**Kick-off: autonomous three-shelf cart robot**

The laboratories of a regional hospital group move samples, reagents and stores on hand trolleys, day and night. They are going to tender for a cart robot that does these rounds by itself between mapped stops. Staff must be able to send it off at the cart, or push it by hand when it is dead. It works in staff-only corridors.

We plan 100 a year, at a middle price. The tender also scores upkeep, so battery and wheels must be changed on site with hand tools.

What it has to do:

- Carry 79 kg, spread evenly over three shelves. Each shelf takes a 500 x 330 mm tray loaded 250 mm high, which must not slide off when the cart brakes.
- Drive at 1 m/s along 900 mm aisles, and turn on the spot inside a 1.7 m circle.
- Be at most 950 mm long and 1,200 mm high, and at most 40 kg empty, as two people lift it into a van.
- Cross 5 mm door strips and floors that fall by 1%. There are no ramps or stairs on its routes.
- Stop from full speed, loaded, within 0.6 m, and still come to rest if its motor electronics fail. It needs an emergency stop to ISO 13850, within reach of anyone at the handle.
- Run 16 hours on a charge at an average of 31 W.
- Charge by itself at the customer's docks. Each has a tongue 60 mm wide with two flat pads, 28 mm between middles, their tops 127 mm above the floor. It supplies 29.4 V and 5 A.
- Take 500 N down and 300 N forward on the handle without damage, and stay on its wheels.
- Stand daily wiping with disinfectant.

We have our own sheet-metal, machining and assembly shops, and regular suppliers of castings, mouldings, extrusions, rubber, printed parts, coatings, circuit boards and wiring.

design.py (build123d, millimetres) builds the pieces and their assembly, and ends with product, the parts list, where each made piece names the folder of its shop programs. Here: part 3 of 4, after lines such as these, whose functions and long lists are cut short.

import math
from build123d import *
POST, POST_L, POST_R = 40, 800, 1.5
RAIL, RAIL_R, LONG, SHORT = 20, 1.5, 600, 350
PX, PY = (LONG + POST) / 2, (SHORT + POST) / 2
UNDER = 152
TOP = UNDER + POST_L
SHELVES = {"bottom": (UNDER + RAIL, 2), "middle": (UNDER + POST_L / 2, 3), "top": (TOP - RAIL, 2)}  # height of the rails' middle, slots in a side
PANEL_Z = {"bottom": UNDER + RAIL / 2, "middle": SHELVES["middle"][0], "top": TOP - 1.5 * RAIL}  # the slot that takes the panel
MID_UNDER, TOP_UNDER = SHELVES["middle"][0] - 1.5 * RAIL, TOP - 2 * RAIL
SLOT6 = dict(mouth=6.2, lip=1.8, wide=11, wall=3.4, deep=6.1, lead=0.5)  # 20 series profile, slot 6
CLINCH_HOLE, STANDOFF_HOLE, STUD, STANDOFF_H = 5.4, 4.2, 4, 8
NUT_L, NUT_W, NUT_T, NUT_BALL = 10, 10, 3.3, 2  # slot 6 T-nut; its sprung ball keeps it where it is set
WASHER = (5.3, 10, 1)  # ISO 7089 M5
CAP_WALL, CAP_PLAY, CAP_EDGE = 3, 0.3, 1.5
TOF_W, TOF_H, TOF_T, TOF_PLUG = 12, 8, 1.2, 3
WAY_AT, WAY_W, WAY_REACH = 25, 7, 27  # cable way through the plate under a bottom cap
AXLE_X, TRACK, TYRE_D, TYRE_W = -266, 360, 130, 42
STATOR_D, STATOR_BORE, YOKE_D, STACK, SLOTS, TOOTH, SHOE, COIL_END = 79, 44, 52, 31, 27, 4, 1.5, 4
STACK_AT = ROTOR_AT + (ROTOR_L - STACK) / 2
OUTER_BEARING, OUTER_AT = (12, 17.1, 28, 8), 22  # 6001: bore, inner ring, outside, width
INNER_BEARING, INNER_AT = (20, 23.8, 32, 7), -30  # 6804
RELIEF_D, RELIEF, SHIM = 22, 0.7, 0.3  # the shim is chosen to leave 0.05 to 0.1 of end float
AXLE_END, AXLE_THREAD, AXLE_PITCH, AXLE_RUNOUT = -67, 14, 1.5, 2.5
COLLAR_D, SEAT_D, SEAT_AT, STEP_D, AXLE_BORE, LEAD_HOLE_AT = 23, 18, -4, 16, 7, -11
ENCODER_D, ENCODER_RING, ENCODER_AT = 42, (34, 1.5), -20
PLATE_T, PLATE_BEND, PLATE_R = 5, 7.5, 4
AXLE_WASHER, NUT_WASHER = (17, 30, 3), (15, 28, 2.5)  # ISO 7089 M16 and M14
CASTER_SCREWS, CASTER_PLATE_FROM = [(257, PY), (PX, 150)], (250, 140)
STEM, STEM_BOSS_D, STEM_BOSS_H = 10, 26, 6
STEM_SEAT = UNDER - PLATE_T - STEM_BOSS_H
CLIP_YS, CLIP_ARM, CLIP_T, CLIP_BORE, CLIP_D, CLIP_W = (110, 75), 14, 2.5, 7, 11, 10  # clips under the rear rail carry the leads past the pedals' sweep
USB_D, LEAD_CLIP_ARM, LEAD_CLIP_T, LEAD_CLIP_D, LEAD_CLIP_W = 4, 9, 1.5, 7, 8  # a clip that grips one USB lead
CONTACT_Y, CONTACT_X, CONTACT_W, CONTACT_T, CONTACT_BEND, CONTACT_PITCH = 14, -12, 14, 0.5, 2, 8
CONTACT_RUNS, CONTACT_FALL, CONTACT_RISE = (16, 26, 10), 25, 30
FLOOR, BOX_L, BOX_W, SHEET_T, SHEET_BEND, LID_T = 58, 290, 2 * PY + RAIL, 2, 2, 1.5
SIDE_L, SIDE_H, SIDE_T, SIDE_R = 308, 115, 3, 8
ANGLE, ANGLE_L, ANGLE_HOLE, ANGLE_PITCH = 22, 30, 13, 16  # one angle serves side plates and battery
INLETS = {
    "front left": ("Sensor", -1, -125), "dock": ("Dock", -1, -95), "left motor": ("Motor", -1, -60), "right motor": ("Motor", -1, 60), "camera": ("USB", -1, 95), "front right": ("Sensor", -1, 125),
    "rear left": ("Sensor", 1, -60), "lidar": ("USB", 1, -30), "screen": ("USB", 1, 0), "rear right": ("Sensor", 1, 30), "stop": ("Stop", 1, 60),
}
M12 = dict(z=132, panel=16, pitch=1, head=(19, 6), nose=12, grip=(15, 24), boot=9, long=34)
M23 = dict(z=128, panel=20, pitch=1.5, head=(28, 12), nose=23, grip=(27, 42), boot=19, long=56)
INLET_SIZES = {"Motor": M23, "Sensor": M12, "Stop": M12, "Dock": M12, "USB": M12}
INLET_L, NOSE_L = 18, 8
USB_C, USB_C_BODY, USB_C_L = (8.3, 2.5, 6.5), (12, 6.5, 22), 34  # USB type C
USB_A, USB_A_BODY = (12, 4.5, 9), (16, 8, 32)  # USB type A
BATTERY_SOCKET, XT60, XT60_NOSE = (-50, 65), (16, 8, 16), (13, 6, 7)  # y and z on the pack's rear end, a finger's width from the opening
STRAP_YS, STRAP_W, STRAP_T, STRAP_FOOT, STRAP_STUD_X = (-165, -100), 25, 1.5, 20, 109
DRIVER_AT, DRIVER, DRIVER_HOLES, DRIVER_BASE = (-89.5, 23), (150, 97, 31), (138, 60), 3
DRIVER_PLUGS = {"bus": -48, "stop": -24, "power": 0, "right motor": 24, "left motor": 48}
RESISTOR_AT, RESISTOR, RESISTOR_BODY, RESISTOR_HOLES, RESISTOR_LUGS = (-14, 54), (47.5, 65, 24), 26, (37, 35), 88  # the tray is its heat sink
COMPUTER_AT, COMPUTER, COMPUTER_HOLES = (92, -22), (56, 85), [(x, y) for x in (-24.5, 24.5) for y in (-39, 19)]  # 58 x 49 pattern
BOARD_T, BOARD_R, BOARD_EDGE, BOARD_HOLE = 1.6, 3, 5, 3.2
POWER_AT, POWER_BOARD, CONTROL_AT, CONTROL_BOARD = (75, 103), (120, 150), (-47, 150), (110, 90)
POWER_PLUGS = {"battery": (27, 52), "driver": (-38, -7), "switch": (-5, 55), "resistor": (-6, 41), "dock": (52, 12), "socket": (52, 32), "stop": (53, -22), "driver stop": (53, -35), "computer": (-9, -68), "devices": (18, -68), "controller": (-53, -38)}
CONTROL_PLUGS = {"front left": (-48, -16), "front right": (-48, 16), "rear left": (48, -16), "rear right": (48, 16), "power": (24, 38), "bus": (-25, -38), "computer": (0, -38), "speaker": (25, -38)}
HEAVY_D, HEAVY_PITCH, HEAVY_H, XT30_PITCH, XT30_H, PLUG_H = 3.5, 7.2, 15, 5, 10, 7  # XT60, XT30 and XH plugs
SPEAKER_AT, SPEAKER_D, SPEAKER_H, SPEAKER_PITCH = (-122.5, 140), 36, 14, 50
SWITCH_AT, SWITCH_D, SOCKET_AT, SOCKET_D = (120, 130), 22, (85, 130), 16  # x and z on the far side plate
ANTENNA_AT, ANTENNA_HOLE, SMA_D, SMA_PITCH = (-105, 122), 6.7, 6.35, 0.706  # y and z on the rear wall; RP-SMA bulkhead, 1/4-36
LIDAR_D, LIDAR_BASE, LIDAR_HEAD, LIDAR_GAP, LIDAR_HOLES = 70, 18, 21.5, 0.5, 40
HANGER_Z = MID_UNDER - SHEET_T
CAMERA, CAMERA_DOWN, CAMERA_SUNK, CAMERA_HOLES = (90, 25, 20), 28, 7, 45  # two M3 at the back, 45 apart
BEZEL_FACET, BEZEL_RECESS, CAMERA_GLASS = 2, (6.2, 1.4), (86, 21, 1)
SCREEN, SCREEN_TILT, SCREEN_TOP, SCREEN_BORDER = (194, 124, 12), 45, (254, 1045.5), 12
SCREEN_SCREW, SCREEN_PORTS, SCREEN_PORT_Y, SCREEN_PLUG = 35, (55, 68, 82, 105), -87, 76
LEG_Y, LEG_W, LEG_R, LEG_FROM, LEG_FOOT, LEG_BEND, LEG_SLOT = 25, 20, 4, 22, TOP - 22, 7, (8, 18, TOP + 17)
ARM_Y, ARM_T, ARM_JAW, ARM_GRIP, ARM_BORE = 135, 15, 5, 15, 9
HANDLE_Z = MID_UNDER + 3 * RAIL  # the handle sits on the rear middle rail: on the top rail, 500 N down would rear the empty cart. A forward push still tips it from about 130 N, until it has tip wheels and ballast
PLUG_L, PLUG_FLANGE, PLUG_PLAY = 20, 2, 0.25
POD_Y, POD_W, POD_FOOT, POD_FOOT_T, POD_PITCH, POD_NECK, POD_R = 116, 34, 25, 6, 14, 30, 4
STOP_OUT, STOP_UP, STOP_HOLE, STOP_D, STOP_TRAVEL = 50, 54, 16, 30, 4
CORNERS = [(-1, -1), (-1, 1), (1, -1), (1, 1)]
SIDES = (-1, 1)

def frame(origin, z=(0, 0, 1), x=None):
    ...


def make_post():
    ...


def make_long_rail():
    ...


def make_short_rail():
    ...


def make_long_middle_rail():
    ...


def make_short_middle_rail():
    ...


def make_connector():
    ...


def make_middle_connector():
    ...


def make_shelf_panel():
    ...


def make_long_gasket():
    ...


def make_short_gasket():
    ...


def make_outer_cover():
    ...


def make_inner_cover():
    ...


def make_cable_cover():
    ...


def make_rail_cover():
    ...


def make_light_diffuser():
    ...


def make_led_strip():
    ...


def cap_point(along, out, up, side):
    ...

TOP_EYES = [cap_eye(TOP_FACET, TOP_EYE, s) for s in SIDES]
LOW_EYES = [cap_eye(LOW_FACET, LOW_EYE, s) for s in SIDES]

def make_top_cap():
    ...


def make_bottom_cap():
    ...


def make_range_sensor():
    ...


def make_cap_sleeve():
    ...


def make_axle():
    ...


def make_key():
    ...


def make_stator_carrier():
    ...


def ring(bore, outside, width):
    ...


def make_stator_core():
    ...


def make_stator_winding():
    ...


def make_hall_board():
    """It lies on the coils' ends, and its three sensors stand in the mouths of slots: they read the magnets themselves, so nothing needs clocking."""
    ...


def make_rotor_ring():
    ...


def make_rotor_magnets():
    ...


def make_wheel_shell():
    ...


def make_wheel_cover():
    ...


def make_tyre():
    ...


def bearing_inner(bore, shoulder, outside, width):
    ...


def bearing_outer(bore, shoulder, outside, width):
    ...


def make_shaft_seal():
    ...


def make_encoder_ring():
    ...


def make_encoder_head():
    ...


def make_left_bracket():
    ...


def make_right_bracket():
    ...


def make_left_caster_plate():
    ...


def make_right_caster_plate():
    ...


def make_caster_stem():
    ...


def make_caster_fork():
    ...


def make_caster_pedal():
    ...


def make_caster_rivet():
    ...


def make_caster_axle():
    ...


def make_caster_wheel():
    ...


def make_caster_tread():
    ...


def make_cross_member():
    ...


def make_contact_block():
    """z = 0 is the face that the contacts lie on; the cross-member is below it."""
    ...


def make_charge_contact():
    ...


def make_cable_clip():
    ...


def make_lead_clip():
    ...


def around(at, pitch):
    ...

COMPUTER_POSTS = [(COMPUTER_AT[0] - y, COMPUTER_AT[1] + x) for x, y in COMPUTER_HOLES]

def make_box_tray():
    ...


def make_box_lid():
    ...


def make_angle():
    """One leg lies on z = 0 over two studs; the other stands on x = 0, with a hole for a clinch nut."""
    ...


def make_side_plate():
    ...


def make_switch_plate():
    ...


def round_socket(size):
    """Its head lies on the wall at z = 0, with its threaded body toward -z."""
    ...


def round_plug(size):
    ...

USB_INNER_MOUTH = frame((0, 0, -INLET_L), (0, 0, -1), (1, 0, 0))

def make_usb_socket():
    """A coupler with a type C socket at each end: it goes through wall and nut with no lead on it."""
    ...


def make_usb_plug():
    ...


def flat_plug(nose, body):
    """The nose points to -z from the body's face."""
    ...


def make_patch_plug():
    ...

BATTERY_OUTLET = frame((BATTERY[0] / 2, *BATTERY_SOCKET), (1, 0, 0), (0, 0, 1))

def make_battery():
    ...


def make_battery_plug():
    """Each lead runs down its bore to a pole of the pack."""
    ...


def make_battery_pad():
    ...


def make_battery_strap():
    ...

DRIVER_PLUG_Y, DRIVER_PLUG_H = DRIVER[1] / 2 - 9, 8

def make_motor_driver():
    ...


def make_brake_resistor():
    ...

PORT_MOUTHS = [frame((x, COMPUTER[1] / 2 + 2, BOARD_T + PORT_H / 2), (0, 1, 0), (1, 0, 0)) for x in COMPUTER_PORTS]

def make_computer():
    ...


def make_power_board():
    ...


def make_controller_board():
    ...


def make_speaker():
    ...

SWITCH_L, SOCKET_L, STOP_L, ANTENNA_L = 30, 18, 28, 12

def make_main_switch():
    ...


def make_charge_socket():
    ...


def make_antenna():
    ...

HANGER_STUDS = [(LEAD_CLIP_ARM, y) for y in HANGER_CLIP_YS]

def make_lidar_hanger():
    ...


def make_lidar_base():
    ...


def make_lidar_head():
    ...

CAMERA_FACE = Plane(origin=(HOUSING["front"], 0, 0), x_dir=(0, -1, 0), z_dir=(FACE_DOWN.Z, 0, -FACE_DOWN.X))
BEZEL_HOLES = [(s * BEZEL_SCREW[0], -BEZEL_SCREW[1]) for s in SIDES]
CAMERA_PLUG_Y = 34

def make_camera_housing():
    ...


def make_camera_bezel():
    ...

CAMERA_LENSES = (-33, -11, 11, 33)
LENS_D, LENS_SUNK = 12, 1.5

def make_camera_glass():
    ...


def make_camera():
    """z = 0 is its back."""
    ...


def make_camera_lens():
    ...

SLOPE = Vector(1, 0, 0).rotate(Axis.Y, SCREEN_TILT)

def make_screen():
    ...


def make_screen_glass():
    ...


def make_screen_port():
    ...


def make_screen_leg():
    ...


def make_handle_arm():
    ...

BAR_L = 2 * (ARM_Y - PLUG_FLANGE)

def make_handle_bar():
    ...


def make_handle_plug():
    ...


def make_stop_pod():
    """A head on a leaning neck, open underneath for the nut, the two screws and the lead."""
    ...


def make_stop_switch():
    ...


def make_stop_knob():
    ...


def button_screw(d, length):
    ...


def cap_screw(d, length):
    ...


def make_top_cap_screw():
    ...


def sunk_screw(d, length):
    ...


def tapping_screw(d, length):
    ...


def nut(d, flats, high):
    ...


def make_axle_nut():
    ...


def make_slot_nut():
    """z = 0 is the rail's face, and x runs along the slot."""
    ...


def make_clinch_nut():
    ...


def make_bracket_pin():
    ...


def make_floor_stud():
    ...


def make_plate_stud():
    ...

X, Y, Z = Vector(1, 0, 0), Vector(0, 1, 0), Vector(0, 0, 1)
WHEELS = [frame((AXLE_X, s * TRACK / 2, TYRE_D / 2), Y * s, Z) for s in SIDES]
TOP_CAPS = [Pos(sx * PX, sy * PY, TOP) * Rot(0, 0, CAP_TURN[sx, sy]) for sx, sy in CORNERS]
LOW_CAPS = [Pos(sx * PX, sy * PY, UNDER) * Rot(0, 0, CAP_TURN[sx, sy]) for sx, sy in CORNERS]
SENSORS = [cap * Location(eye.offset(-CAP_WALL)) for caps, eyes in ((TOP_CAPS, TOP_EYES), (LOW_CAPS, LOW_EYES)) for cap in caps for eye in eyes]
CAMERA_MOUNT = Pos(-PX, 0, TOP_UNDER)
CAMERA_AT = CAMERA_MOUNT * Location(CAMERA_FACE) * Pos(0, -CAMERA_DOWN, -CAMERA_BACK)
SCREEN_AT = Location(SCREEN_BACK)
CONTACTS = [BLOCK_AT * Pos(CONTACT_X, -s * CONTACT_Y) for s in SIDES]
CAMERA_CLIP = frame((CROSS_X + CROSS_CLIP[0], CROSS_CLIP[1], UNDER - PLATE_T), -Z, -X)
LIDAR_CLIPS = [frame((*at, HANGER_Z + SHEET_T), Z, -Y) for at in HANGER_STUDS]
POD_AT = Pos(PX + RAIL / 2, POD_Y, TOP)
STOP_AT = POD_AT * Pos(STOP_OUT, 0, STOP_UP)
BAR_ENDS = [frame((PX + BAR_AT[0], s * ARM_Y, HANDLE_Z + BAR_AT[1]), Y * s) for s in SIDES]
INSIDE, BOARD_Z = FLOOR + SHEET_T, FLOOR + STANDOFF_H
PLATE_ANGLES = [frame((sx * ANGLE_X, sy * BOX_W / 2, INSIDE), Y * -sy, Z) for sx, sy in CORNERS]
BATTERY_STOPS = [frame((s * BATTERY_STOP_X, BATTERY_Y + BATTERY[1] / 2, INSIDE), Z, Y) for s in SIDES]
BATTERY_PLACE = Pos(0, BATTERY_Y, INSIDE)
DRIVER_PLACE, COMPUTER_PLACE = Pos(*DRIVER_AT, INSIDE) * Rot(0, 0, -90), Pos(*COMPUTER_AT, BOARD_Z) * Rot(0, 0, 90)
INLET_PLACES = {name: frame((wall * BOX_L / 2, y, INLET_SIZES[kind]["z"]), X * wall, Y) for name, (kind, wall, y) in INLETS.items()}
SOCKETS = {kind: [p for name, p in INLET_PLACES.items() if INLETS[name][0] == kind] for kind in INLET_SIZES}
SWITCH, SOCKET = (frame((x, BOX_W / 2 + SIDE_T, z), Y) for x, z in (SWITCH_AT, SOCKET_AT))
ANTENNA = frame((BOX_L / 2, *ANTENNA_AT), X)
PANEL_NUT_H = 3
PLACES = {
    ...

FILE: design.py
    "Computer standoff": [Pos(*at, FLOOR) for at in COMPUTER_POSTS],
    "Computer screw": [Pos(*at, BOARD_Z + BOARD_T) for at in COMPUTER_POSTS],
    **{f"{kind} socket": places for kind, places in SOCKETS.items()},
    **{f"{kind} plug": [p * Pos(0, 0, INLET_SIZES[kind]["head"][1]) for p in places] for kind, places in SOCKETS.items()},
    "Patch plug": [p * USB_INNER_MOUTH for p in SOCKETS["USB"]],
    "Motor nut": [p * Pos(0, 0, -SHEET_T - PANEL_NUT_H) for p in SOCKETS["Motor"]],
    "Battery pad": [frame((0, -BOX_W / 2, INSIDE + ANGLE_HOLE), Y, X)],
    "Battery": [BATTERY_PLACE],
    "Battery plug": [BATTERY_PLACE * BATTERY_OUTLET],
    "Battery strap": [Pos(0, y, INSIDE) for y in STRAP_YS],
    "Motor driver": [DRIVER_PLACE],
    "Brake resistor": [Pos(*RESISTOR_AT, INSIDE)],
    "Computer": [COMPUTER_PLACE],
    "Port plug": [COMPUTER_PLACE * mouth for mouth in PORT_MOUTHS],
    "Power board": [Pos(*POWER_AT, BOARD_Z)],
    "Controller board": [Pos(*CONTROL_AT, BOARD_Z)],
    "Speaker": [Pos(*SPEAKER_AT, INSIDE)],
    "Main switch": [SWITCH],
    "Switch nut": [SWITCH * Pos(0, 0, -SIDE_T - PANEL_NUT_H)],
    "Charge socket": [SOCKET],
    "Panel nut": [SOCKET * Pos(0, 0, -SIDE_T - PANEL_NUT_H), STOP_AT * Pos(0, 0, -CAP_WALL - PANEL_NUT_H), *[p * Pos(0, 0, -SHEET_T - PANEL_NUT_H) for kind, places in SOCKETS.items() if kind != "Motor" for p in places]],
    "Antenna": [ANTENNA],
    "Antenna nut": [ANTENNA * Pos(0, 0, -SHEET_T - PANEL_NUT_H)],
    "Lidar hanger": [Pos(0, 0, HANGER_Z)],
    "Hanger stud": [Pos(*at, HANGER_Z) for at in HANGER_STUDS],
    "Hanger nut": [p * Pos(0, 0, LEAD_CLIP_T) for p in LIDAR_CLIPS],
    "Lidar base": [Pos(0, 0, HANGER_Z)],
    "Lidar head": [Pos(0, 0, HANGER_Z - LIDAR_BASE - LIDAR_GAP)],
    "Lidar screw": [Pos(*at, HANGER_Z + SHEET_T) for at in around((0, 0), (LIDAR_HOLES, LIDAR_HOLES))],
    "Camera housing": [CAMERA_MOUNT],
    "Camera bezel": [CAMERA_MOUNT],
    "Bezel screw": [CAMERA_MOUNT * Location(CAMERA_FACE) * Pos(*at, -BEZEL_RECESS[1]) for at in BEZEL_HOLES],
    "Camera": [CAMERA_AT],
    "Camera lens": [CAMERA_AT * Pos(x, 0, CAMERA[2] - LENS_SUNK) for x in CAMERA_LENSES],
    "Camera glass": [CAMERA_AT],
    "Camera screw": [CAMERA_AT * frame((s * CAMERA_HOLES / 2, 0, -CAP_WALL), -Z) for s in SIDES],
    "Screen": [SCREEN_AT],
    "Screen glass": [SCREEN_AT * Pos(0, -SCREEN[1] / 2, SCREEN[2])],
    "Screen port": [SCREEN_AT * Pos(SCREEN_PORT_Y, -s) for s in SCREEN_PORTS],
    "Screen leg": [Pos(PX - RAIL / 2, s * LEG_Y, TOP) for s in SIDES],
    "Screen screw": [SCREEN_AT * frame((s * LEG_Y, -SCREEN_SCREW, -PLATE_T), -Z) for s in SIDES],
    "Handle arm": [frame((PX, s * (ARM_Y + ARM_T / 2), HANDLE_Z), -Y, X) for s in SIDES],
    "Handle bar": [BAR_ENDS[0] * Pos(0, 0, -PLUG_FLANGE - BAR_L)],
    "Handle plug": BAR_ENDS,
    "Handle screw": [p * Pos(0, 0, ARM_T) for p in BAR_ENDS],
    "Stop pod": [POD_AT],
    "Stop switch": [STOP_AT],
    "Stop knob": [STOP_AT],
}


# ---- Cables
def cable(d, *points, finish="black rubber"):
    """A cable on the frame along straight runs between the points, bent at 3.5 diameters where there is room."""
    points = [Vector(p) for p in points]
    runs = [b - a for a, b in zip(points, points[1:])]
    ways = [run.normalized() for run in runs]
    wanted = [0, *[3.5 * d * math.tan(math.radians(u.get_angle(v)) / 2) for u, v in zip(ways, ways[1:])], 0]
    room = [min(1, 0.98 * run.length / max(a + b, 1e-6)) for run, a, b in zip(runs, wanted, wanted[1:])]
    through = [(points[0], ways[0])]
    for k in range(1, len(runs)):
        t = wanted[k] * min(room[k - 1], room[k])
        through += [(points[k] - ways[k - 1] * t, ways[k - 1]), (points[k] + ways[k] * t, ways[k])]
    through.append((points[-1], ways[-1]))
    return {"d": d, "finish": finish, "through": [["frame", [round(v, 2) for v in p], [round(v, 3) for v in way]] for p, way in through]}


def spot(place, *point):
    return (place * Pos(*point)).position


def down_to(at, plug, level, high=PLUG_H, shift=(0, 0)):
    """From a level in the box down into a plug on a board."""
    x, y = at[0] + plug[0] + shift[0], at[1] + plug[1] + shift[1]
    return [(x, y, level), (x, y, BOARD_Z + BOARD_T + high)]


def down_to_driver(plug, level, shift=0):
    return [spot(DRIVER_PLACE, DRIVER_PLUGS[plug] + shift, DRIVER_PLUG_Y, z) for z in (level - INSIDE, DRIVER[2] + DRIVER_PLUG_H)]


def down_to_computer(x, y, level, high):
    return [spot(COMPUTER_PLACE, x, y, z) for z in (level - BOARD_Z, BOARD_T + high)]


def into_port(k, reach=16):
    return [spot(PLACES["Port plug"][k], 0, 0, USB_A_BODY[2] + z) for z in (reach, 0)]


def into_inlet(name, reach, dy=0):
    """The last straight of a lead, into its plug on the box's wall."""
    size = INLET_SIZES[INLETS[name][0]]
    return [spot(INLET_PLACES[name], dy, 0, size["head"][1] + size["long"] + z) for z in (reach, 0)]


def from_inlet(name, reach, dy=0):
    """The first straight of the lead inside the box, from the back of its socket or from its patch plug."""
    back = INLET_L + USB_C_L * (INLETS[name][0] == "USB")
    return [spot(INLET_PLACES[name], dy, 0, -back - z) for z in (0, reach)]


def at_post(sx, sy, points):
    """Points given as (inward along the long rail, inward along the short rail, z) from a post's middle."""
    return [(sx * (PX - a), sy * (PY - b), z) for a, b, z in points]


GAP_Z = UNDER + 3.4  # between the corner plates and the bottom panel
SLOT_CABLE, RAIL_CABLE, BAY = 13, 6, (23, 15)  # from the middle of a post or rail to a lead in its slot, and to one in a panel's bay


def out_of_slot(z, way):
    """From the post's inner slot to the bay in the panel's corner, above (1) or below (-1) a rail's edge at z."""
    return [(SLOT_CABLE, 0, z + 26 * way), (26, 1, z + 15 * way), (*BAY, z + 4 * way)][::way]


PAST_MIDDLE = [*out_of_slot(MID_UNDER + 3 * RAIL, 1), *out_of_slot(MID_UNDER, -1)]
PAST_BOTTOM = [*out_of_slot(UNDER + 2 * RAIL, 1), (*BAY, GAP_Z)]
PAST_REAR = [*PAST_BOTTOM[:-1], (26, 12.4, GAP_Z - 1.2), (28, 40, GAP_Z - 1)]


def through_clips(lane, da, dz, to):
    """From a rear post: over the caster plate at lane from the rail's middle, through both clips, and on along the rail to y = to."""
    z = UNDER - CLIP_D / 2 + dz
    return [(lane, PY - CASTER_PLATE_FROM[1] + 2, GAP_Z), (CLIP_ARM + da, PY - CLIP_YS[0] - CLIP_W, z), (CLIP_ARM + da, PY - to, z)]


def cap_side(sx, sy, long):
    """The side of a cap that lies along the long rail, or along the short one."""
    return sx * sy * (1 if long else -1)


def in_cap(cap, side, points):
    return [spot(cap, *cap_point(*p, side)) for p in points]


def sensor_plug(cap, eyes, side, end, way, reach):
    """A socket on a range sensor's back (end 1 is away from the corner), and a point in front of it."""
    eye = eyes[SIDES.index(side)]
    along = eye.x_dir * math.copysign(1, eye.x_dir.dot(cap_point(1, 0, 0, side)))
    socket = eye.origin - eye.z_dir * (CAP_WALL + TOF_T + TOF_PLUG - 1) + along * end * TOF_W / 4
    ahead = along * end if way == "along" else eye.y_dir * -math.copysign(1, eye.y_dir.Z)
    return [spot(cap, *socket), spot(cap, *(socket + ahead * reach))]


def under_rail(along):
    """Out through a bottom cap's floor, and under the short rail in the corner plate's cable way."""
    return [(along, 19, -2.3), (along, -10, -2.3)]

def corner_cables(sx, sy):
    """The harness of the four range sensors at one corner: it loops through their plugs, and one of its four shut-down cores ends at each."""
    top, low = (caps[CORNERS.index((sx, sy))] for caps in (TOP_CAPS, LOW_CAPS))
    long, short = cap_side(sx, sy, True), cap_side(sx, sy, False)
    name, way = ("front " if sx < 0 else "rear ") + ("left" if sy < 0 else "right"), WAY_AT + 1.7
    if sx < 0:
        to_box = [*at_post(sx, sy, [(21, way, GAP_Z), (30, way + 6, GAP_Z), (34.5, 66, GAP_Z), (42, 69, 142)]), *into_inlet(name, 82, -sy * 1.3)]
    else:
        to_box = [*at_post(sx, sy, [(18.5, way, GAP_Z), (18.5, way + 15, GAP_Z), *through_clips(18, -2.1, 0.8, 52), (CLIP_ARM, PY - 33, M12["z"])]), *into_inlet(name, 65)]
    return [
        cable(2, sensor_plug(top, TOP_EYES, short, -1, "along", 1)[0], spot(top, 26.3, 26.3, -19.6), sensor_plug(top, TOP_EYES, long, -1, "along", 1)[0]),
        cable(2.5, *sensor_plug(top, TOP_EYES, long, 1, "along", 11), *in_cap(top, long, [(0, 11, -23)]), *in_cap(low, long, [(0, 11, 10), (0, 28, 10), (27, 31.5, 15)]), sensor_plug(low, LOW_EYES, long, -1, "down", 1)[0]),
        cable(2, *sensor_plug(low, LOW_EYES, long, 1, "down", 13), spot(low, 27, 27, 15.5), *sensor_plug(low, LOW_EYES, short, 1, "down", 13)[::-1]),
        cable(2.5, *sensor_plug(low, LOW_EYES, short, -1, "down", 6), *in_cap(low, short, [(way, 19, 12), *under_rail(way)]), *to_box),
    ]


def down_short_side(sx, sy):
    """Down a post's outer slot on the short side, and out under the rail beside the sensors' harness."""
    return in_cap(LOW_CAPS[CORNERS.index((sx, sy))], cap_side(sx, sy, False), [(0, 9, 21), (0, 32, 21), (WAY_AT - 1.7, 24, 21), *under_rail(WAY_AT - 1.7)])


def light_cable(sy):
    """A light bar's own three cores, from the strip to the front corner's plug."""
    top, long, short = TOP_CAPS[CORNERS.index((-1, sy))], cap_side(-1, sy, True), cap_side(-1, sy, False)
    return cable(2, *in_cap(top, long, [(50, 5.5, -10), (34, 5.5, -10), (22, 27, -7)]), spot(top, 27, 27, -7), *in_cap(top, short, [(0, 27, -7), (0, 9, -7)]), *down_short_side(-1, sy),
                 *at_post(-1, sy, [(21, WAY_AT - 1.7, GAP_Z), (33, WAY_AT + 4, GAP_Z), (38, 63, GAP_Z), (45, 66, 142)]), *into_inlet("front " + ("left" if sy < 0 else "right"), 79, sy * 1.3))


def wheel_cables(s):
    wheel, name = WHEELS[SIDES.index(s)], ("left" if s < 0 else "right") + " motor"
    motor = cable(6.5, spot(wheel, 0, 0, LEAD_HOLE_AT), spot(wheel, 0, 0, AXLE_END - 20), (AXLE_X + 12, s * 54, 90), *into_inlet(name, 26))
    phases = [cable(1.5, *[spot(wheel, r, dy * k, z) for r, k, z in ((0, 1, LEAD_HOLE_AT - 0.8), (14.5, 1, LEAD_HOLE_AT - 0.8), (19, 2, STACK_AT - 2), (YOKE_D / 2 - 1, 3, STACK_AT - 2))], finish=colour + " rubber")
              for dy, colour in ((-1.7, "yellow"), (0, "green"), (1.7, "blue"))]
    encoder = cable(1.5, *[spot(wheel, *p) for p in ((0, 0.9, LEAD_HOLE_AT + 1.6), (17, 0.9, LEAD_HOLE_AT + 1.6), (13, 14, LEAD_HOLE_AT), (2, 18.5, ENCODER_AT + 4))], finish="grey rubber")
    halls = cable(1.5, *[spot(wheel, *p) for p in ((0, -0.9, LEAD_HOLE_AT + 1.6), (20, -0.9, LEAD_HOLE_AT + 1.6), (18, 10, LEAD_HOLE_AT - 2), (17, 16, ENCODER_AT), (23, 26, ENCODER_AT))], finish="white rubber")
    return [motor, *phases, encoder, halls]


def power_pairs(s):
    """The plus (1) or minus (-1) lead of each heavy pair."""
    look, p = {"finish": "red rubber" if s > 0 else "black rubber"}, POWER_PLUGS
    heavy, light = s * HEAVY_PITCH / 2, s * XT30_PITCH / 2
    pack, lug = spot(PLACES["Battery plug"][0], heavy, 0, -XT60_NOSE[2]), Vector(*RESISTOR_AT, INSIDE + RESISTOR[2] / 2) + Y * s * RESISTOR_LUGS / 2
    battery = down_to(POWER_AT, p["battery"], 115, HEAVY_H, (0, heavy))
    contact = spot(CONTACTS[SIDES.index(s)], -CONTACT_RUNS[0] / 2, 0, CONTACT_T + 1)  # soldered to the leaf
    return [
        cable(HEAVY_D, pack, pack + X * 40, (138, -140, 110 + 2 * s), (138, battery[0][1], 110 + 2 * s), *battery, **look),
        cable(HEAVY_D, *down_to(POWER_AT, p["driver"], 128, HEAVY_H, (0, heavy))[::-1], (-15, 30 + heavy, 131), *down_to_driver("power", 131, -heavy), **look),
        cable(2.5, lug, lug + Z * 46, (12, 108, 117 + 1.5 * s), (40, 140, 114 + 2 * s), *down_to(POWER_AT, p["resistor"], 114 + 2 * s, XT30_H, (light, 0)), finish="white rubber"),
        cable(2.5, contact, contact - X * (12 + 2 * s), (-236 - 2 * s, -40, 143), (-236 - 2 * s, -74, 143), *into_inlet("dock", 50 + 2 * s, -1.4 * s), **look),
        cable(2.5, *from_inlet("dock", 20 - light, light), (-104 - light, -66 + light, 139), (-10, -66 + light, 139), (70 - light, 60, 139), (80 - light, POWER_AT[1] + p["dock"][1] + light, 139),
              *down_to(POWER_AT, p["dock"], 139, XT30_H, (0, light)), **look),
    ]


def in_lead_clip(place, *along):
    return [spot(place, x, -LEAD_CLIP_ARM, LEAD_CLIP_D / 2) for x in along]


def frame_cables():
    """Camera, screen, lidar and stop button. A USB lead is threaded up by its small type C end before the corner plates go on, and lies under covers or in clips."""
    top, side = TOP_CAPS[3], cap_side(1, 1, False)
    under, over, upper = TOP_UNDER + RAIL / 2 - RAIL_CABLE, TOP - RAIL / 2 + RAIL_CABLE, TOP - RAIL / 2
    lower, plug = MID_UNDER + RAIL / 2, (-SCREEN[0] / 2 - 5.5, -SCREEN_PLUG - 20, 6)
    return [
        cable(USB_D, *[spot(CAMERA_AT, -CAMERA_PLUG_Y, 0, z) for z in (0, -22)],
              *at_post(-1, 1, [(45, 130, under - 8), (0, 126, under - 8), (0, 106, under), (0, 42, under), (0, 28, under - 8), (25, 26, under - 7), (26, 2, under - 13), (SLOT_CABLE, 0, under - 28),
                               *PAST_MIDDLE, *PAST_BOTTOM, (58, 17, GAP_Z), (62, 62, GAP_Z)]), *in_lead_clip(CAMERA_CLIP, 32, -6), *into_inlet("camera", 10)),
        cable(USB_D, spot(SCREEN_AT, *plug), spot(SCREEN_AT, *plug) + SLOPE * 13, (PX, -101, TOP + 4), (PX, -86, over),
              *at_post(1, 1, [(0, 149, over), (1, 137, over + 9), (14, 126, over + 8), (15, 115, upper), (RAIL_CABLE, 106, upper), (RAIL_CABLE, 39, upper), (BAY[0] + 1, 26, upper - 1), (*BAY, upper - 13),
                              *out_of_slot(TOP_UNDER, -1), *PAST_MIDDLE, *PAST_REAR, *through_clips(27, 1, 1.1, 22)]), *into_inlet("screen", 65)),
        cable(USB_D, (0, 0, HANGER_Z), (0, 0, lower + 3), (0, -28, lower + 3), *in_lead_clip(LIDAR_CLIPS[0], -12), *in_lead_clip(LIDAR_CLIPS[1], 12), (6, -172, lower + 5), (58, -174, lower + 5),
              *at_post(1, -1, [(242, RAIL_CABLE, lower), (44, RAIL_CABLE, lower), (BAY[0] + 4, BAY[1] + 5, lower), *out_of_slot(MID_UNDER, -1)[1:], *PAST_REAR, *through_clips(27, 1, 1.1, 36)]), *into_inlet("lidar", 65)),
        cable(3, spot(STOP_AT, 0, 0, 8 - STOP_L), spot(POD_AT, STOP_OUT, 0, 0), spot(POD_AT, 18, 2, -1.5 * RAIL), (PX + 6, POD_Y + 6, PANEL_Z["top"]), *in_cap(top, side, [(43, 6, -30), (22, 29, -30), (0, 30, -29), (0, 9, -29)]),
              *down_short_side(1, 1), *at_post(1, 1, [(23, WAY_AT - 1.7, GAP_Z), (23, WAY_AT + 17, GAP_Z), *through_clips(22, -1.3, -1.6, 64)]), (290, 56, 133), *into_inlet("stop", 65)),
    ]


def box_cables():
    """All are plugged in from above, on the bench, before the lid goes on; the round sockets are wired once they are in the wall. The right plate's two leads have 150 of slack."""
    header, grey, power, control = COMPUTER[0] / 2 - 3.5, {"finish": "grey rubber"}, POWER_PLUGS, CONTROL_PLUGS
    return [
        cable(6.5, *from_inlet("left motor", 22), (-88, -34, 130), *down_to_driver("left motor", 140)),
        cable(6.5, *from_inlet("right motor", 26), (-94, 6, 131), *down_to_driver("right motor", 141)),
        cable(3, *from_inlet("front left", 12), (-114, -104, 145), (-114, 108, 145), *down_to(CONTROL_AT, control["front left"], 120)),
        cable(3, *from_inlet("front right", 12), (-112, 150, 118), *down_to(CONTROL_AT, control["front right"], 112)),
        cable(3, *from_inlet("rear left", 16), (100, -40, 145), (20, 110, 145), *down_to(CONTROL_AT, control["rear left"], 128)),
        cable(3, *from_inlet("rear right", 16), (40, 60, 122), (-8, 120, 122), (-10, 150, 116), *down_to(CONTROL_AT, control["rear right"], 110)),
        cable(3, *from_inlet("stop", 14), (112, 80, 118), *down_to(POWER_AT, power["stop"], 112)),
        cable(2.5, *down_to(POWER_AT, power["driver stop"], 114)[::-1], (50, 68, 114), (-20, 48, 123), *down_to_driver("stop", 126), finish="yellow rubber"),
        cable(USB_D, *from_inlet("camera", 24), (-30, 88, 138), (-28, -20, 138), (-28, -40, 118), *into_port(0, 40)),
        cable(USB_D, *from_inlet("lidar", 30), (-4, -22, 124), *into_port(1, 18)),
        cable(USB_D, *from_inlet("screen", 30), (-4, -4, 124), *into_port(2, 18)),
        *[cable(2.5, *from_inlet(name, 10, 2.5), (72 + pin, 24 - 2 * pin, 122), *down_to(POWER_AT, power["devices"], 116, XT30_H, (pin, 0)), finish="red rubber") for name, pin in (("lidar", 2), ("screen", 6))],  # the two-core 5 V tails of two patch leads
        cable(7, spot(SWITCH, 0, 0, -SWITCH_L), spot(SWITCH, 0, 0, -SWITCH_L - 30), (10, 145, 140), (10, 194, 140), (50, 194, 140), *down_to(POWER_AT, power["switch"], 128, HEAVY_H), finish="red rubber"),
        cable(4.5, spot(SOCKET, 0, 0, -SOCKET_L), spot(SOCKET, 0, 0, -SOCKET_L - 16), (68, 172, 116), (26, 170, 120), (26, 128, 126), (100, 128, 126), *down_to(POWER_AT, power["socket"], 122, XT30_H)),
        cable(5, *down_to(POWER_AT, power["controller"], 110)[::-1], (-23, 120, 110), *down_to(CONTROL_AT, control["power"], 110), **grey),
        cable(3.5, *down_to(POWER_AT, power["computer"], 110, XT30_H)[::-1], *down_to_computer(header, -25, 110, 8.5), finish="red rubber"),
        cable(3, *down_to(CONTROL_AT, control["computer"], 118)[::-1], (-20, 30, 109), (50, 22, 110), *down_to_computer(header, 5, 110, 8.5), **grey),
        cable(3, *down_to(CONTROL_AT, control["bus"], 128)[::-1], *down_to_driver("bus", 128), **grey),
        cable(2.5, *down_to(CONTROL_AT, control["speaker"], 102)[::-1], (-40, 124, 102), (-85, 150, 102), (-108, 148, 102), (SPEAKER_AT[0] + 8, SPEAKER_AT[1], INSIDE + SPEAKER_H), **grey),
        cable(2, spot(ANTENNA, 0, 0, -ANTENNA_L), spot(ANTENNA, 0, 0, -ANTENNA_L - 16), *down_to_computer(-22, -25, 112, 0)),
    ]


def placed(name, piece):
    return [place * piece for place in PLACES[name]]


def each(*pieces, where=lambda p: True):
    """The names of the copies of these pieces, or of those whose place passes a test."""
    return [f"{name}-{k}" for name in pieces for k, place in enumerate(PLACES[name], 1) if where(place)]


def nearest(piece, place):
    return f"{piece}-{1 + min(range(len(PLACES[piece])), key=lambda k: (PLACES[piece][k].position - place.position).length)}"


def joined(piece, host, how):
    """Each copy of a piece joined to the nearest copy of its host."""
    return [[name, nearest(host, place), how] for name, place in zip(each(piece), PLACES[piece])]


def on_side(s):
    return lambda p: p.position.Y * s > 0


def put(copies, way=None, travel=0):
    return {"put": copies, **({"from": [round(v, 4) for v in way], "travel": travel} if way else {})}


def axial(piece, travel, where=lambda p: True):
    """Steps that bring a piece's copies in along their own z, those of one direction together; a negative travel comes from -z."""
    ways = {}
    for name, place in zip(each(piece), PLACES[piece]):
        if where(place):
            ways.setdefault(tuple(round(v, 4) + 0 for v in Plane(place).z_dir * math.copysign(1, travel)), []).append(name)
    return [put(copies, way, abs(travel)) for way, copies in ways.items()]


def group(name, steps, way=None, travel=0):
    return [{"group": name, "steps": steps}, put(["@" + name], way, travel)]


def shelf_steps(shelf):
    def here(p):
        return abs(p.position.Z - SHELVES[shelf][0]) < 2 * RAIL

    steps = [put(each("Shelf panel", where=here))]
    for rails, out, length in ((("Long rail", "Long middle rail"), Y, LONG), (("Short rail", "Short middle rail"), X, SHORT)):
        steps += [put(each(*rails, where=lambda p: here(p) and p.position.dot(out) * s > 0), out * s, 20) for s in SIDES]
        along = out.cross(Z)
        steps.append(put(each("Slot nut", where=lambda p: here(p) and abs(Plane(p).x_dir.dot(along)) > 0.5), along, length + 20))
    for piece, out in (("Long gasket", Y), ("Short gasket", X)):
        steps += [put(each(piece, where=lambda p: here(p) and p.position.dot(out) * s > 0), out * -s, 10) for s in SIDES]
    steps += [*axial("Middle connector" if shelf == "middle" else "Connector", 20, here), *axial("Connector screw", 20, here)]
    return [step for step in steps if step["put"]]


def cap_steps(piece, way, travel, inward):
    """Each cap takes its two range sensors on the bench, then goes onto its corner."""
    steps = []
    for name, cap in zip(each(piece), PLACES[piece]):
        sensors = []
        for sensor, place in zip(each("Range sensor"), SENSORS):
            if (place.position - cap.position).length < 2 * POST:
                back = -Plane(place).z_dir
                level = Vector(back.X, back.Y, 0).normalized()
                sensors.append({"put": [sensor], "path": [[round(v, 3) for v in move] for move in (back * 3, level * inward, Z * -60)]})
        sleeve = [put([nearest("Cap sleeve", cap)], Z, 10)] if piece == "Top cap" else []
        steps += group(name.lower(), [put([name]), *sleeve, *sensors], way, travel)
    return steps


def wheel_steps(s):
    side, out = ("left", "right")[s > 0], Y * s

    def one(*pieces):
        return each(*pieces, where=on_side(s))

    shell = [put(one("Wheel shell")), put(one("Bearing shim"), -out, 60), put(one("Shell bearing inner", "Shell bearing outer"), -out, 60), put(one("Rotor ring", "Rotor magnets"), -out, 50), put(one("Tyre"), -out, 50)]
    cover = [put(one("Wheel cover")), put(one("Cover bearing inner", "Cover bearing outer"), out, 20), put(one("Shaft seal"), -out, 10), put(one("Encoder ring"), out, 20)]
    steps = [put(one("Axle")), put(one("Key", "Lead sleeve"), Z, 15), put(one("Stator carrier"), out, 45), put(one("Stator core", "Stator winding", "Hall board"), -out, 95), put(one("Encoder head"), -out, 60),
             *group(side + " shell", shell, out, 70), *group(side + " cover", cover, -out, 60), put(one("Wheel cover screw"), -out, 15), put(one("Axle washer"), -out, 35)]
    return [*group(side + " drive", steps, out, 60), put(one("Nut washer"), -out, 30), put(one("Axle nut"), -out, 30)]


def box_steps():
    """The box is built, wired and tested on the bench."""
    sockets = [step for kind in INLET_SIZES for step in axial(f"{kind} socket", 25)]
    return [
        put(each("Box tray")), put(each("Floor stud", "Board standoff", "Computer standoff"), -Z, 15), put(each("Clinch nut"), -Z, 10),
        put([*[nearest("Angle", p) for p in BATTERY_STOPS], *each("Battery strap", "Motor driver", "Brake resistor", "Speaker")], Z, 100), put(each("Floor nut"), Z, 15),
        put(each("Power board", "Controller board", "Computer"), Z, 100), put(each("Board screw", "Computer screw"), Z, 100),
        *sockets, *axial("Panel nut", -20, lambda p: abs(p.position.Z - M12["z"]) < 1), *axial("Motor nut", -20), *axial("Patch plug", 10), put(each("Antenna"), X, 20), put(each("Antenna nut"), -X, 15),
        {"put": each("Port plug"), "path": [[-12, 0, 0], [0, 0, 100]]}, put(each("Box lid"), Z, 10), put(each("Lid screw"), Z, 10),
    ]


def plate_steps(s):
    """A side plate takes its studs, fittings and angles on the bench."""
    steps = [put(each("Side plate", "Switch plate", where=on_side(s))), put(each("Plate stud", "Battery pad", where=on_side(s)), Y * -s, 15)]
    if s > 0:
        steps += [put(each("Main switch", "Charge socket"), Y, 40), put(["Switch nut-1", "Panel nut-1"], -Y, 40)]
    for place in filter(on_side(s), PLATE_ANGLES):
        name = nearest("Angle", place)
        steps += group(name.lower(), [put([name]), put([nearest("Angle nut", place)], Plane(place).x_dir, 5)], Y * -s, 15)
    return group(("left", "right")[s > 0] + " plate", [*steps, put(each("Plate nut", where=on_side(s)), Y * -s, 15)], Y * s, 40)


def made(folder, material, finish, *threads, **more):
    return {"folder": folder, "material": material, "finish": finish, **({"threads": list(threads)} if threads else {}), **more}


def bought(name, material, finish, grams, *threads):
    return {"bought": name, "material": material, "finish": finish, "grams": grams, **({"threads": list(threads)} if threads else {})}


def thread(d, pitch, start, end, male=False):
    return {"male": male, "d": d, "pitch": pitch, "from": list(start), "to": list(end)}


if __name__ == "__main__":
    assembly = Compound(children=[
        *placed("Post", make_post()),  # Post
        *placed("Long rail", make_long_rail()),  # Long rail
        *placed("Short rail", make_short_rail()),  # Short rail
        *placed("Long middle rail", make_long_middle_rail()),  # Long middle rail
        *placed("Short middle rail", make_short_middle_rail()),  # Short middle rail
        *placed("Connector", make_connector()),  # Connector
        *placed("Middle connector", make_middle_connector()),  # Middle connector
        *placed("Connector screw", button_screw(5, 16)),  # Connector screw
        *placed("Shelf panel", make_shelf_panel()),  # Shelf panel
        *placed("Long gasket", make_long_gasket()),  # Long gasket
        *placed("Short gasket", make_short_gasket()),  # Short gasket
        *placed("Slot nut", make_slot_nut()),  # Slot nut
        *placed("Bracket screw", button_screw(5, 10)),  # Bracket screw
        *placed("Caster plate screw", button_screw(5, 10)),  # Caster plate screw
        *placed("Cross-member screw", button_screw(5, 10)),  # Cross-member screw
        *placed("Washer", ring(*WASHER)),  # Washer
        *placed("Box screw", button_screw(5, 10)),  # Box screw
        *placed("Bottom cap screw", cap_screw(5, 8)),  # Bottom cap screw
        *placed("Hanger screw", button_screw(5, 8)),  # Hanger screw
        *placed("Housing screw", button_screw(5, 8)),  # Housing screw
        *placed("Leg screw", button_screw(5, 10)),  # Leg screw
        *placed("Arm screw", cap_screw(5, 20)),  # Arm screw
        *placed("Jaw screw", button_screw(5, 10)),  # Jaw screw
        *placed("Pod screw", button_screw(5, 12)),  # Pod screw
        *placed("Outer cover", make_outer_cover()),  # Outer cover
        *placed("Inner cover", make_inner_cover()),  # Inner cover
        *placed("Cable cover", make_cable_cover()),  # Cable cover
        *placed("Rail cover", make_rail_cover()),  # Rail cover
        *placed("Light diffuser", make_light_diffuser()),  # Light diffuser
        *placed("LED strip", make_led_strip()),  # LED strip
        *placed("Top cap", make_top_cap()),  # Top cap
        *placed("Cap sleeve", make_cap_sleeve()),  # Cap sleeve
        *placed("Top cap screw", make_top_cap_screw()),  # Top cap screw
        *placed("Bottom cap", make_bottom_cap()),  # Bottom cap
        *placed("Range sensor", make_range_sensor()),  # Range sensor
        *placed("Left bracket", make_left_bracket()),  # Left bracket
        *placed("Right bracket", make_right_bracket()),  # Right bracket
        *placed("Bracket pin", make_bracket_pin()),  # Bracket pin
        *placed("Front post screw", cap_screw(8, 30)),  # Front post screw
        *placed("Axle", make_axle()),  # Axle
        *placed("Axle washer", ring(*AXLE_WASHER)),  # Axle washer
        *placed("Lead sleeve", ring(AXLE_BORE - 1, AXLE_BORE, (COLLAR_D - AXLE_BORE) / 2)),  # Lead sleeve
        *placed("Nut washer", ring(*NUT_WASHER)),  # Nut washer
        *placed("Axle nut", make_axle_nut()),  # Axle nut
        *placed("Key", make_key()),  # Key
        *placed("Stator carrier", make_stator_carrier()),  # Stator carrier
        *placed("Stator core", make_stator_core()),  # Stator core
        *placed("Stator winding", make_stator_winding()),  # Stator winding
        *placed("Hall board", make_hall_board()),  # Hall board
        *placed("Encoder head", make_encoder_head()),  # Encoder head
        *placed("Encoder ring", make_encoder_ring()),  # Encoder ring
        *placed("Rotor ring", make_rotor_ring()),  # Rotor ring
        *placed("Rotor magnets", make_rotor_magnets()),  # Rotor magnets
        *placed("Wheel shell", make_wheel_shell()),  # Wheel shell
        *placed("Wheel cover", make_wheel_cover()),  # Wheel cover
        *placed("Wheel cover screw", sunk_screw(3, 10)),  # Wheel cover screw
        *placed("Tyre", make_tyre()),  # Tyre
        *placed("Bearing shim", ring(RELIEF_D, OUTER_BEARING[2] - 0.2, SHIM)),  # Bearing shim
        *placed("Shell bearing inner", bearing_inner(*OUTER_BEARING)),  # Shell bearing inner
        *placed("Shell bearing outer", bearing_outer(*OUTER_BEARING)),  # Shell bearing outer
        *placed("Cover bearing inner", bearing_inner(*INNER_BEARING)),  # Cover bearing inner
        *placed("Cover bearing outer", bearing_outer(*INNER_BEARING)),  # Cover bearing outer
        *placed("Shaft seal", make_shaft_seal()),  # Shaft seal
        *placed("Left caster plate", make_left_caster_plate()),  # Left caster plate
        *placed("Right caster plate", make_right_caster_plate()),  # Right caster plate
        *placed("Rear post screw", button_screw(8, 30)),  # Rear post screw
        *placed("Caster stem", make_caster_stem()),  # Caster stem
        *placed("Caster fork", make_caster_fork()),  # Caster fork
        *placed("Caster pedal", make_caster_pedal()),  # Caster pedal
        *placed("Caster rivet", make_caster_rivet()),  # Caster rivet
        *placed("Caster axle", make_caster_axle()),  # Caster axle
        *placed("Caster wheel", make_caster_wheel()),  # Caster wheel
        *placed("Caster tread", make_caster_tread()),  # Caster tread
        *placed("Cross-member", make_cross_member()),  # Cross-member
        *placed("Contact block", make_contact_block()),  # Contact block
        *placed("Block screw", button_screw(4, 16)),  # Block screw
        *placed("Charge contact", make_charge_contact()),  # Charge contact
        *placed("Contact screw", button_screw(3, 8)),  # Contact screw
        *placed("Cable clip", make_cable_clip()),  # Cable clip
        *placed("Clip screw", button_screw(5, 8)),  # Clip screw
        *placed("Lead clip", make_lead_clip()),  # Lead clip
        *placed("Lead clip screw", button_screw(4, 6)),  # Lead clip screw
        *placed("Box tray", make_box_tray()),  # Box tray
        *placed("Box lid", make_box_lid()),  # Box lid
        *placed("Lid screw", button_screw(4, 6)),  # Lid screw
        *placed("Clinch nut", make_clinch_nut()),  # Clinch nut
        *placed("Side plate", make_side_plate()),  # Side plate
        *placed("Switch plate", make_switch_plate()),  # Switch plate
        *placed("Angle", make_angle()),  # Angle
        *placed("Angle nut", make_clinch_nut()),  # Angle nut
        *placed("Plate screw", button_screw(4, 8)),  # Plate screw
        *placed("Floor stud", make_floor_stud()),  # Floor stud
        *placed("Floor nut", nut(4, 7, 5)),  # Floor nut
        *placed("Plate stud", make_plate_stud()),  # Plate stud
        *placed("Plate nut", nut(4, 7, 5)),  # Plate nut
        *placed("Board standoff", ring(3, STANDOFF_HOLE, STANDOFF_H)),  # Board standoff
        *placed("Board screw", button_screw(3, 6)),  # Board screw
        *placed("Computer standoff", ring(2.5, STANDOFF_HOLE, STANDOFF_H)),  # Computer standoff
        *placed("Computer screw", cap_screw(2.5, 6)),  # Computer screw
        *placed("Motor socket", round_socket(M23)),  # Motor socket
        *placed("Motor nut", nut(M23["panel"], 24, PANEL_NUT_H)),  # Motor nut
        *placed("Motor plug", round_plug(M23)),  # Motor plug
        *placed("Sensor socket", round_socket(M12)),  # Sensor socket
        *placed("Sensor plug", round_plug(M12)),  # Sensor plug
        *placed("Stop socket", round_socket(M12)),  # Stop socket
        *placed("Stop plug", round_plug(M12)),  # Stop plug
        *placed("Dock socket", round_socket(M12)),  # Dock socket
        *placed("Dock plug", round_plug(M12)),  # Dock plug
        *placed("USB socket", make_usb_socket()),  # USB socket
        *placed("USB plug", make_usb_plug()),  # USB plug
        *placed("Patch plug", make_patch_plug()),  # Patch plug
        *placed("Battery pad", make_battery_pad()),  # Battery pad
        *placed("Battery", make_battery()),  # Battery
        *placed("Battery plug", make_battery_plug()),  # Battery plug
        *placed("Battery strap", make_battery_strap()),  # Battery strap
        *placed("Motor driver", make_motor_driver()),  # Motor driver
        *placed("Brake resistor", make_brake_resistor()),  # Brake resistor
        *placed("Computer", make_computer()),  # Computer
        *placed("Port plug", flat_plug(USB_A, USB_A_BODY)),  # Port plug
        *placed("Power board", make_power_board()),  # Power board
        *placed("Controller board", make_controller_board()),  # Controller board
        *placed("Speaker", make_speaker()),  # Speaker
        *placed("Main switch", make_main_switch()),  # Main switch
        *placed("Switch nut", nut(SWITCH_D, 25, PANEL_NUT_H)),  # Switch nut
        *placed("Charge socket", make_charge_socket()),  # Charge socket
        *placed("Panel nut", nut(SOCKET_D, 19, PANEL_NUT_H)),  # Panel nut
        *placed("Antenna", make_antenna()),  # Antenna
        *placed("Antenna nut", nut(SMA_D, 8, PANEL_NUT_H)),  # Antenna nut
        *placed("Lidar hanger", make_lidar_hanger()),  # Lidar hanger
        *placed("Hanger stud", make_floor_stud()),  # Hanger stud
        *placed("Hanger nut", nut(4, 7, 5)),  # Hanger nut
        *placed("Lidar base", make_lidar_base()),  # Lidar base
        *placed("Lidar head", make_lidar_head()),  # Lidar head
        *placed("Lidar screw", button_screw(3, 6)),  # Lidar screw
        *placed("Camera housing", make_camera_housing()),  # Camera housing
        *placed("Camera bezel", make_camera_bezel()),  # Camera bezel
        *placed("Bezel screw", tapping_screw(2.9, 9.5)),  # Bezel screw
        *placed("Camera", make_camera()),  # Camera
        *placed("Camera lens", make_camera_lens()),  # Camera lens
        *placed("Camera glass", make_camera_glass()),  # Camera glass
        *placed("Camera screw", button_screw(3, 6)),  # Camera screw
        *placed("Screen", make_screen()),  # Screen
        *placed("Screen glass", make_screen_glass()),  # Screen glass
        *placed("Screen port", make_screen_port()),  # Screen port
        *placed("Screen leg", make_screen_leg()),  # Screen leg
        *placed("Screen screw", button_screw(4, 10)),  # Screen screw
        *placed("Handle arm", make_handle_arm()),  # Handle arm
        *placed("Handle bar", make_handle_bar()),  # Handle bar
        *placed("Handle plug", make_handle_plug()),  # Handle plug
        *placed("Handle screw", sunk_screw(6, 30)),  # Handle screw
        *placed("Stop pod", make_stop_pod()),  # Stop pod
        *placed("Stop switch", make_stop_switch()),  # Stop switch
        *placed("Stop knob", make_stop_knob()),  # Stop knob
    ])

    BRIGHT, BLACK, POWDER, CHARCOAL = "aluminium", "#17191c anodised", "#1b1d20 paint", "#2c3035 plastic"
    PROFILE, SHEET, BAR, STRONG = "aluminium 6063-T6", "aluminium 5052-H32", "aluminium 6061-T6", "structural steel S355"
    MOTOR = "frameless outrunner motor 89 x 33, 27 slots, 30 poles, N42H magnets, 24 V 80 W, 5 N m rated, 15 N m peak, with Hall sensors and thermistor"
    ENCODER = "incremental magnetic ring encoder 5 V, 4096 counts"
    CASTER = "swivel castor 125 x 32 with total lock, stem M10, 100 kg"
    LIDAR = "360 degree lidar scanner 5 V 2 W with its motor"
    DEPTH_CAMERA = "stereo depth camera, USB 5 V 2 W"
    DISPLAY = "touch screen 8 inch in its case, USB-C 5 V 3 W"
    STOP = "latching emergency stop button 16 mm, 2 NC, 30 V 3 A"
    CONNECTORS = {  # name, and grams of socket and plug
        "Motor": ("M23 hybrid, 4 poles of 30 A and 9 signal poles", 60, 110), "Sensor": ("M12, A-coded, 12 poles", 16, 14), "Stop": ("M12, B-coded, 4 poles", 16, 14),
        "Dock": ("M12, T-coded, 63 V 12 A", 16, 14), "USB": ("USB-C with an M12 locking ring", 14, 12),
    }
    SOCKET_THREADS = {
        kind: [thread(size["panel"], size["pitch"], (0, 0, 0), (0, 0, -12), True), thread(size["nose"], 1, (0, 0, size["head"][1]), (0, 0, size["head"][1] - NOSE_L - 1))] for kind, size in INLET_SIZES.items()
    }
    # Screws in metal take medium threadlocker; those that bear on or go into plastics have a nylon patch and 0.6 N m at most.
    STANDARD = {
        "ISO7380 M5x16": ["Connector screw"], "ISO7380 M8x30": ["Rear post screw"], "ISO7380 M5x8": ["Hanger screw", "Clip screw"], "ISO7380 M4x16": ["Block screw"], "ISO7380 M3x8": ["Contact screw"],
        "ISO7380 M4x8": ["Plate screw"], "ISO7380 M4x6": ["Lid screw", "Lead clip screw"], "ISO7380 M3x6": ["Board screw", "Lidar screw", "Camera screw"], "ISO4762 M2.5x6": ["Computer screw"],
        "ISO10511 M14x1.5": ["Axle nut"], "ISO7089 M16": ["Axle washer"], "ISO7089 M14": ["Nut washer"], "ISO2338 6x8": ["Bracket pin"], "ISO10511 M4": ["Floor nut", "Plate nut", "Hanger nut"], "CLINCH M4": ["Clinch nut", "Angle nut"],
        "STANDOFF M3x8": ["Board standoff"], "STANDOFF M2.5x8": ["Computer standoff"],
        "BEARING 6001": ["Shell bearing inner", "Shell bearing outer"], "BEARING 6804": ["Cover bearing inner", "Cover bearing outer"],
    }
    BLACK_STANDARD = {
        "ISO7380 M5x10": ["Bracket screw", "Caster plate screw", "Cross-member screw", "Box screw", "Leg screw", "Jaw screw"], "ISO7380 M5x8": ["Housing screw"], "ISO7380 M5x12": ["Pod screw"],
        "ISO4762 M5x8": ["Bottom cap screw"], "ISO4762 M5x20": ["Arm screw"], "ISO10642 M3x10": ["Wheel cover screw"], "ISO10642 M6x30": ["Handle screw"],
        "ISO7380 M4x10": ["Screen screw"], "TAPPING 2.9x9.5": ["Bezel screw"], "STUD M4x12": ["Floor stud", "Hanger stud"], "ISO7089 M5": ["Washer"],
    }
    ROTOR = ["Wheel shell", "Wheel cover", "Wheel cover screw", "Tyre", "Rotor ring", "Rotor magnets", "Encoder ring", "Bearing shim", "Shell bearing outer", "Cover bearing outer", "Shaft seal"]
    FORK = ["Caster fork", "Caster pedal", "Caster rivet", "Caster axle"]
    HANDS = list(zip(("left", "right"), SIDES, (1, 2)))
    PAYLOAD = 79

    product = {
        "name": "Autonomous three-shelf cart",
        "yearly": 100,
        "pieces": {
            "Post": made("post", PROFILE, BRIGHT),
            "Long rail": made("long_rail", PROFILE, BLACK),
            "Short rail": made("short_rail", PROFILE, BLACK),
            "Long middle rail": made("long_middle_rail", PROFILE, BLACK),
            "Short middle rail": made("short_middle_rail", PROFILE, BLACK),
            "Connector": made("connector", PROFILE, BRIGHT),
            "Middle connector": made("middle_connector", PROFILE, BRIGHT),
            "Shelf panel": made("shelf_panel", SHEET, "#dde3ea paint"),
            "Long gasket": made("long_gasket", "rubber EPDM", "black rubber"),
            "Short gasket": made("short_gasket", "rubber EPDM", "black rubber"),
            "Outer cover": made("outer_cover", "PP", "black plastic", flexible=True),
            "Inner cover": made("inner_cover", "PP", "black plastic", flexible=True),
            "Cable cover": made("cable_cover", "PP", "black plastic", flexible=True),
            "Rail cover": made("rail_cover", "PP", "black plastic", flexible=True),
            "Light diffuser": made("light_diffuser", "PC", "#b9b8b4 plastic", flexible=True),
            "Top cap": made("top_cap", "ABS", CHARCOAL),
            "Bottom cap": made("bottom_cap", "ABS", CHARCOAL),
            "Left bracket": made("left_bracket", STRONG, POWDER),
            "Right bracket": made("right_bracket", STRONG, POWDER),
            "Axle": made("axle", "steel C45", "blackened steel"),
            "Stator carrier": made("stator_carrier", BAR, BRIGHT),
            "Wheel shell": made("wheel_shell", BAR, BLACK),
            "Wheel cover": made("wheel_cover", BAR, BLACK),
            "Left caster plate": made("left_caster_plate", "mild steel S235", POWDER),
            "Right caster plate": made("right_caster_plate", "mild steel S235", POWDER),
            "Cross-member": made("cross_member", SHEET, BRIGHT),
            "Contact block": made("contact_block", "acetal (POM)", "black plastic"),
            "Charge contact": made("charge_contact", "phosphor bronze", "nickel"),
            "Box tray": made("box_tray", SHEET, POWDER),
            "Box lid": made("box_lid", SHEET, POWDER),
            "Side plate": made("side_plate", SHEET, POWDER),
            "Switch plate": made("switch_plate", SHEET, POWDER),
            "Angle": made("angle", SHEET, BRIGHT),
            "Battery pad": made("battery_pad", "foam", "dark grey foam"),
            "Battery strap": made("battery_strap", SHEET, POWDER),
            "Power board": made("power_board", "FR4", "green plastic"),
            "Controller board": made("controller_board", "FR4", "green plastic"),
            "Lidar hanger": made("lidar_hanger", SHEET, POWDER),

            "Camera housing": made("camera_housing", "PA12", CHARCOAL),
            "Camera bezel": made("camera_bezel", "PA12", CHARCOAL),
            "Screen leg": made("screen_leg", STRONG, POWDER),
            "Handle arm": made("handle_arm", BAR, BLACK),
            "Handle bar": made("handle_bar", PROFILE, BLACK),
            "Handle plug": made("handle_plug", BAR, BLACK),
            "Stop pod": made("stop_pod", "PA12", CHARCOAL),
            "Slot nut": bought("T-slot nut M5 for slot 6, with sprung ball", "steel", "zinc steel", 2, thread(5, 0.8, (0, 0, -0.2), (0, 0, -SLOT6["lip"] - NUT_T))),
            "Cap sleeve": bought("flanged compression limiter sleeve for M8, knurled, 15 x 4.4, flange 21 x 1", "steel", "blackened steel", 6.4),
            "Top cap screw": bought("socket screw M8 x 30 with an ultra-low head 13 x 1.5", "steel", "blackened steel", 11, thread(8, 1.25, (0, 0, 0), (0, 0, -30), True)),
            "LED strip": bought("addressable LED strip 5 mm, 5 V 1 W, self-adhesive", "FR4", "white plastic", 6),
            "Range sensor": bought("time-of-flight range sensor module 3.3 V 0.1 W, I2C, with shut-down input", "FR4", "black plastic", 1),
            "Key": bought("parallel key DIN 6885 A 6x6x16", "steel", "steel", 4),
            "Bearing shim": bought("housing shim washer for a 6001 bearing, 0.1 to 0.5 thick", "steel", "steel", 0.5),
            "Stator core": bought(MOTOR, "steel", "#6f8f3a paint", 515),
            "Stator winding": bought(MOTOR, "copper", "copper", 180),
            "Hall board": bought(MOTOR, "FR4", "green plastic", 2),
            "Rotor ring": bought(MOTOR, "steel", "steel", 174),
            "Rotor magnets": bought(MOTOR, "steel", "nickel", 110),
            "Encoder head": bought(ENCODER, "FR4", "green plastic", 5),
            "Encoder ring": bought(ENCODER, "ferrite", "dark grey plastic", 4),
            "Tyre": bought("solid treaded tyre 130 x 42 for a 102 rim", "rubber", "#222427 rubber", 200),
            "Lead sleeve": bought("insulating sleeve 6 x 0.5, 8 long", "silicone", "white rubber", 0.1),
            "Shaft seal": bought("radial shaft seal 20x28x4", "rubber NBR", "black rubber", 2),
            "Caster stem": bought(CASTER, "steel", "blackened steel", 110, thread(STEM, 1.5, (0, 0, STEM_SEAT), (0, 0, STEM_SEAT + STEM), True)),
            "Caster fork": bought(CASTER, "steel", POWDER, 210),
            "Caster pedal": bought(CASTER, "steel", POWDER, 37),
            "Caster rivet": bought(CASTER, "steel", "zinc steel", 0.5),
            "Caster axle": bought(CASTER, "steel", "zinc steel", 44),
            "Caster wheel": bought(CASTER, "PA6", "black plastic", 130),
            "Caster tread": bought(CASTER, "TPU", "#222427 plastic", 170),
            "Cable clip": bought("P-clip 7 mm, M5", "PA6", "black plastic", 1.2),
            "Lead clip": bought("P-clip 4 mm, M4", "PA6", "black plastic", 0.4),
            **{f"{kind} socket": bought(f"panel {'feed-through coupler' if kind == 'USB' else 'socket'} {name}", "brass", "nickel", grams[0], *SOCKET_THREADS[kind]) for kind, (name, *grams) in CONNECTORS.items()},
            **{f"{kind} plug": bought(f"cable plug {name}", "zinc" if kind == "Motor" else "PA6", "black plastic", grams[1], thread(INLET_SIZES[kind]["nose"], 1, (0, 0, 0), (0, 0, -NOSE_L), True)) for kind, (name, *grams) in CONNECTORS.items()},
            "Motor nut": bought("panel nut M20x1.5", "brass", "nickel", 4.5, thread(M23["panel"], M23["pitch"], (0, 0, 0), (0, 0, PANEL_NUT_H))),
            "Patch plug": bought("cable plug USB-C, moulded on its lead", "PVC", "black plastic", 4),
            "Port plug": bought("cable plug USB-A, moulded on its lead", "PVC", "black plastic", 7),
            "Battery": bought("lithium-ion battery pack 25.2 V 30 Ah with protection board (BMS), thermistor, 30 A fuse and XT60 socket", "ABS", "#2456a8 plastic", 4100),
            "Battery plug": bought("cable plug XT60, 30 A", "PA6", "yellow plastic", 4),
            "Motor driver": bought("two-channel hub servo driver 24 V (48 V at most), 2 x 15 A rated and 30 A peak, CAN, with an isolated stop input", "aluminium", "black paint", 420),
            "Brake resistor": bought("aluminium-housed power resistor 0.47 ohm, rated 100 W", "aluminium", "#b89b4a anodised", 115),
            "Computer": bought("single-board computer 5 V 6 W with heat sink and radio", "FR4", "green plastic", 75),
            "Speaker": bought("speaker 36 mm, 8 ohm 1 W", "ABS", "black plastic", 20),
            "Main switch": bought("key switch 22 mm, three positions (run, off, push), 2 poles, 30 V 20 A", "stainless steel", "chrome", 35, thread(SWITCH_D, 1, (0, 0, 0), (0, 0, -15), True)),
            "Switch nut": bought("panel nut M22x1", "brass", "nickel", 3, thread(SWITCH_D, 1, (0, 0, 0), (0, 0, PANEL_NUT_H))),
            "Charge socket": bought("charge socket 16 mm, 2 poles and an inhibit pin, 30 V 10 A", "zinc", "nickel", 15, thread(SOCKET_D, 1, (0, 0, 0), (0, 0, -12), True)),
            "Panel nut": bought("panel nut M16x1", "brass", "nickel", 3, thread(SOCKET_D, 1, (0, 0, 0), (0, 0, PANEL_NUT_H))),
            "Antenna": bought("stub antenna 2.4 and 5 GHz on an RP-SMA bulkhead jack", "ABS", "black plastic", 8, thread(SMA_D, SMA_PITCH, (0, 0, 0), (0, 0, -ANTENNA_L), True)),
            "Antenna nut": bought("panel nut 1/4-36", "brass", "brass", 0.7, thread(SMA_D, SMA_PITCH, (0, 0, 0), (0, 0, PANEL_NUT_H))),
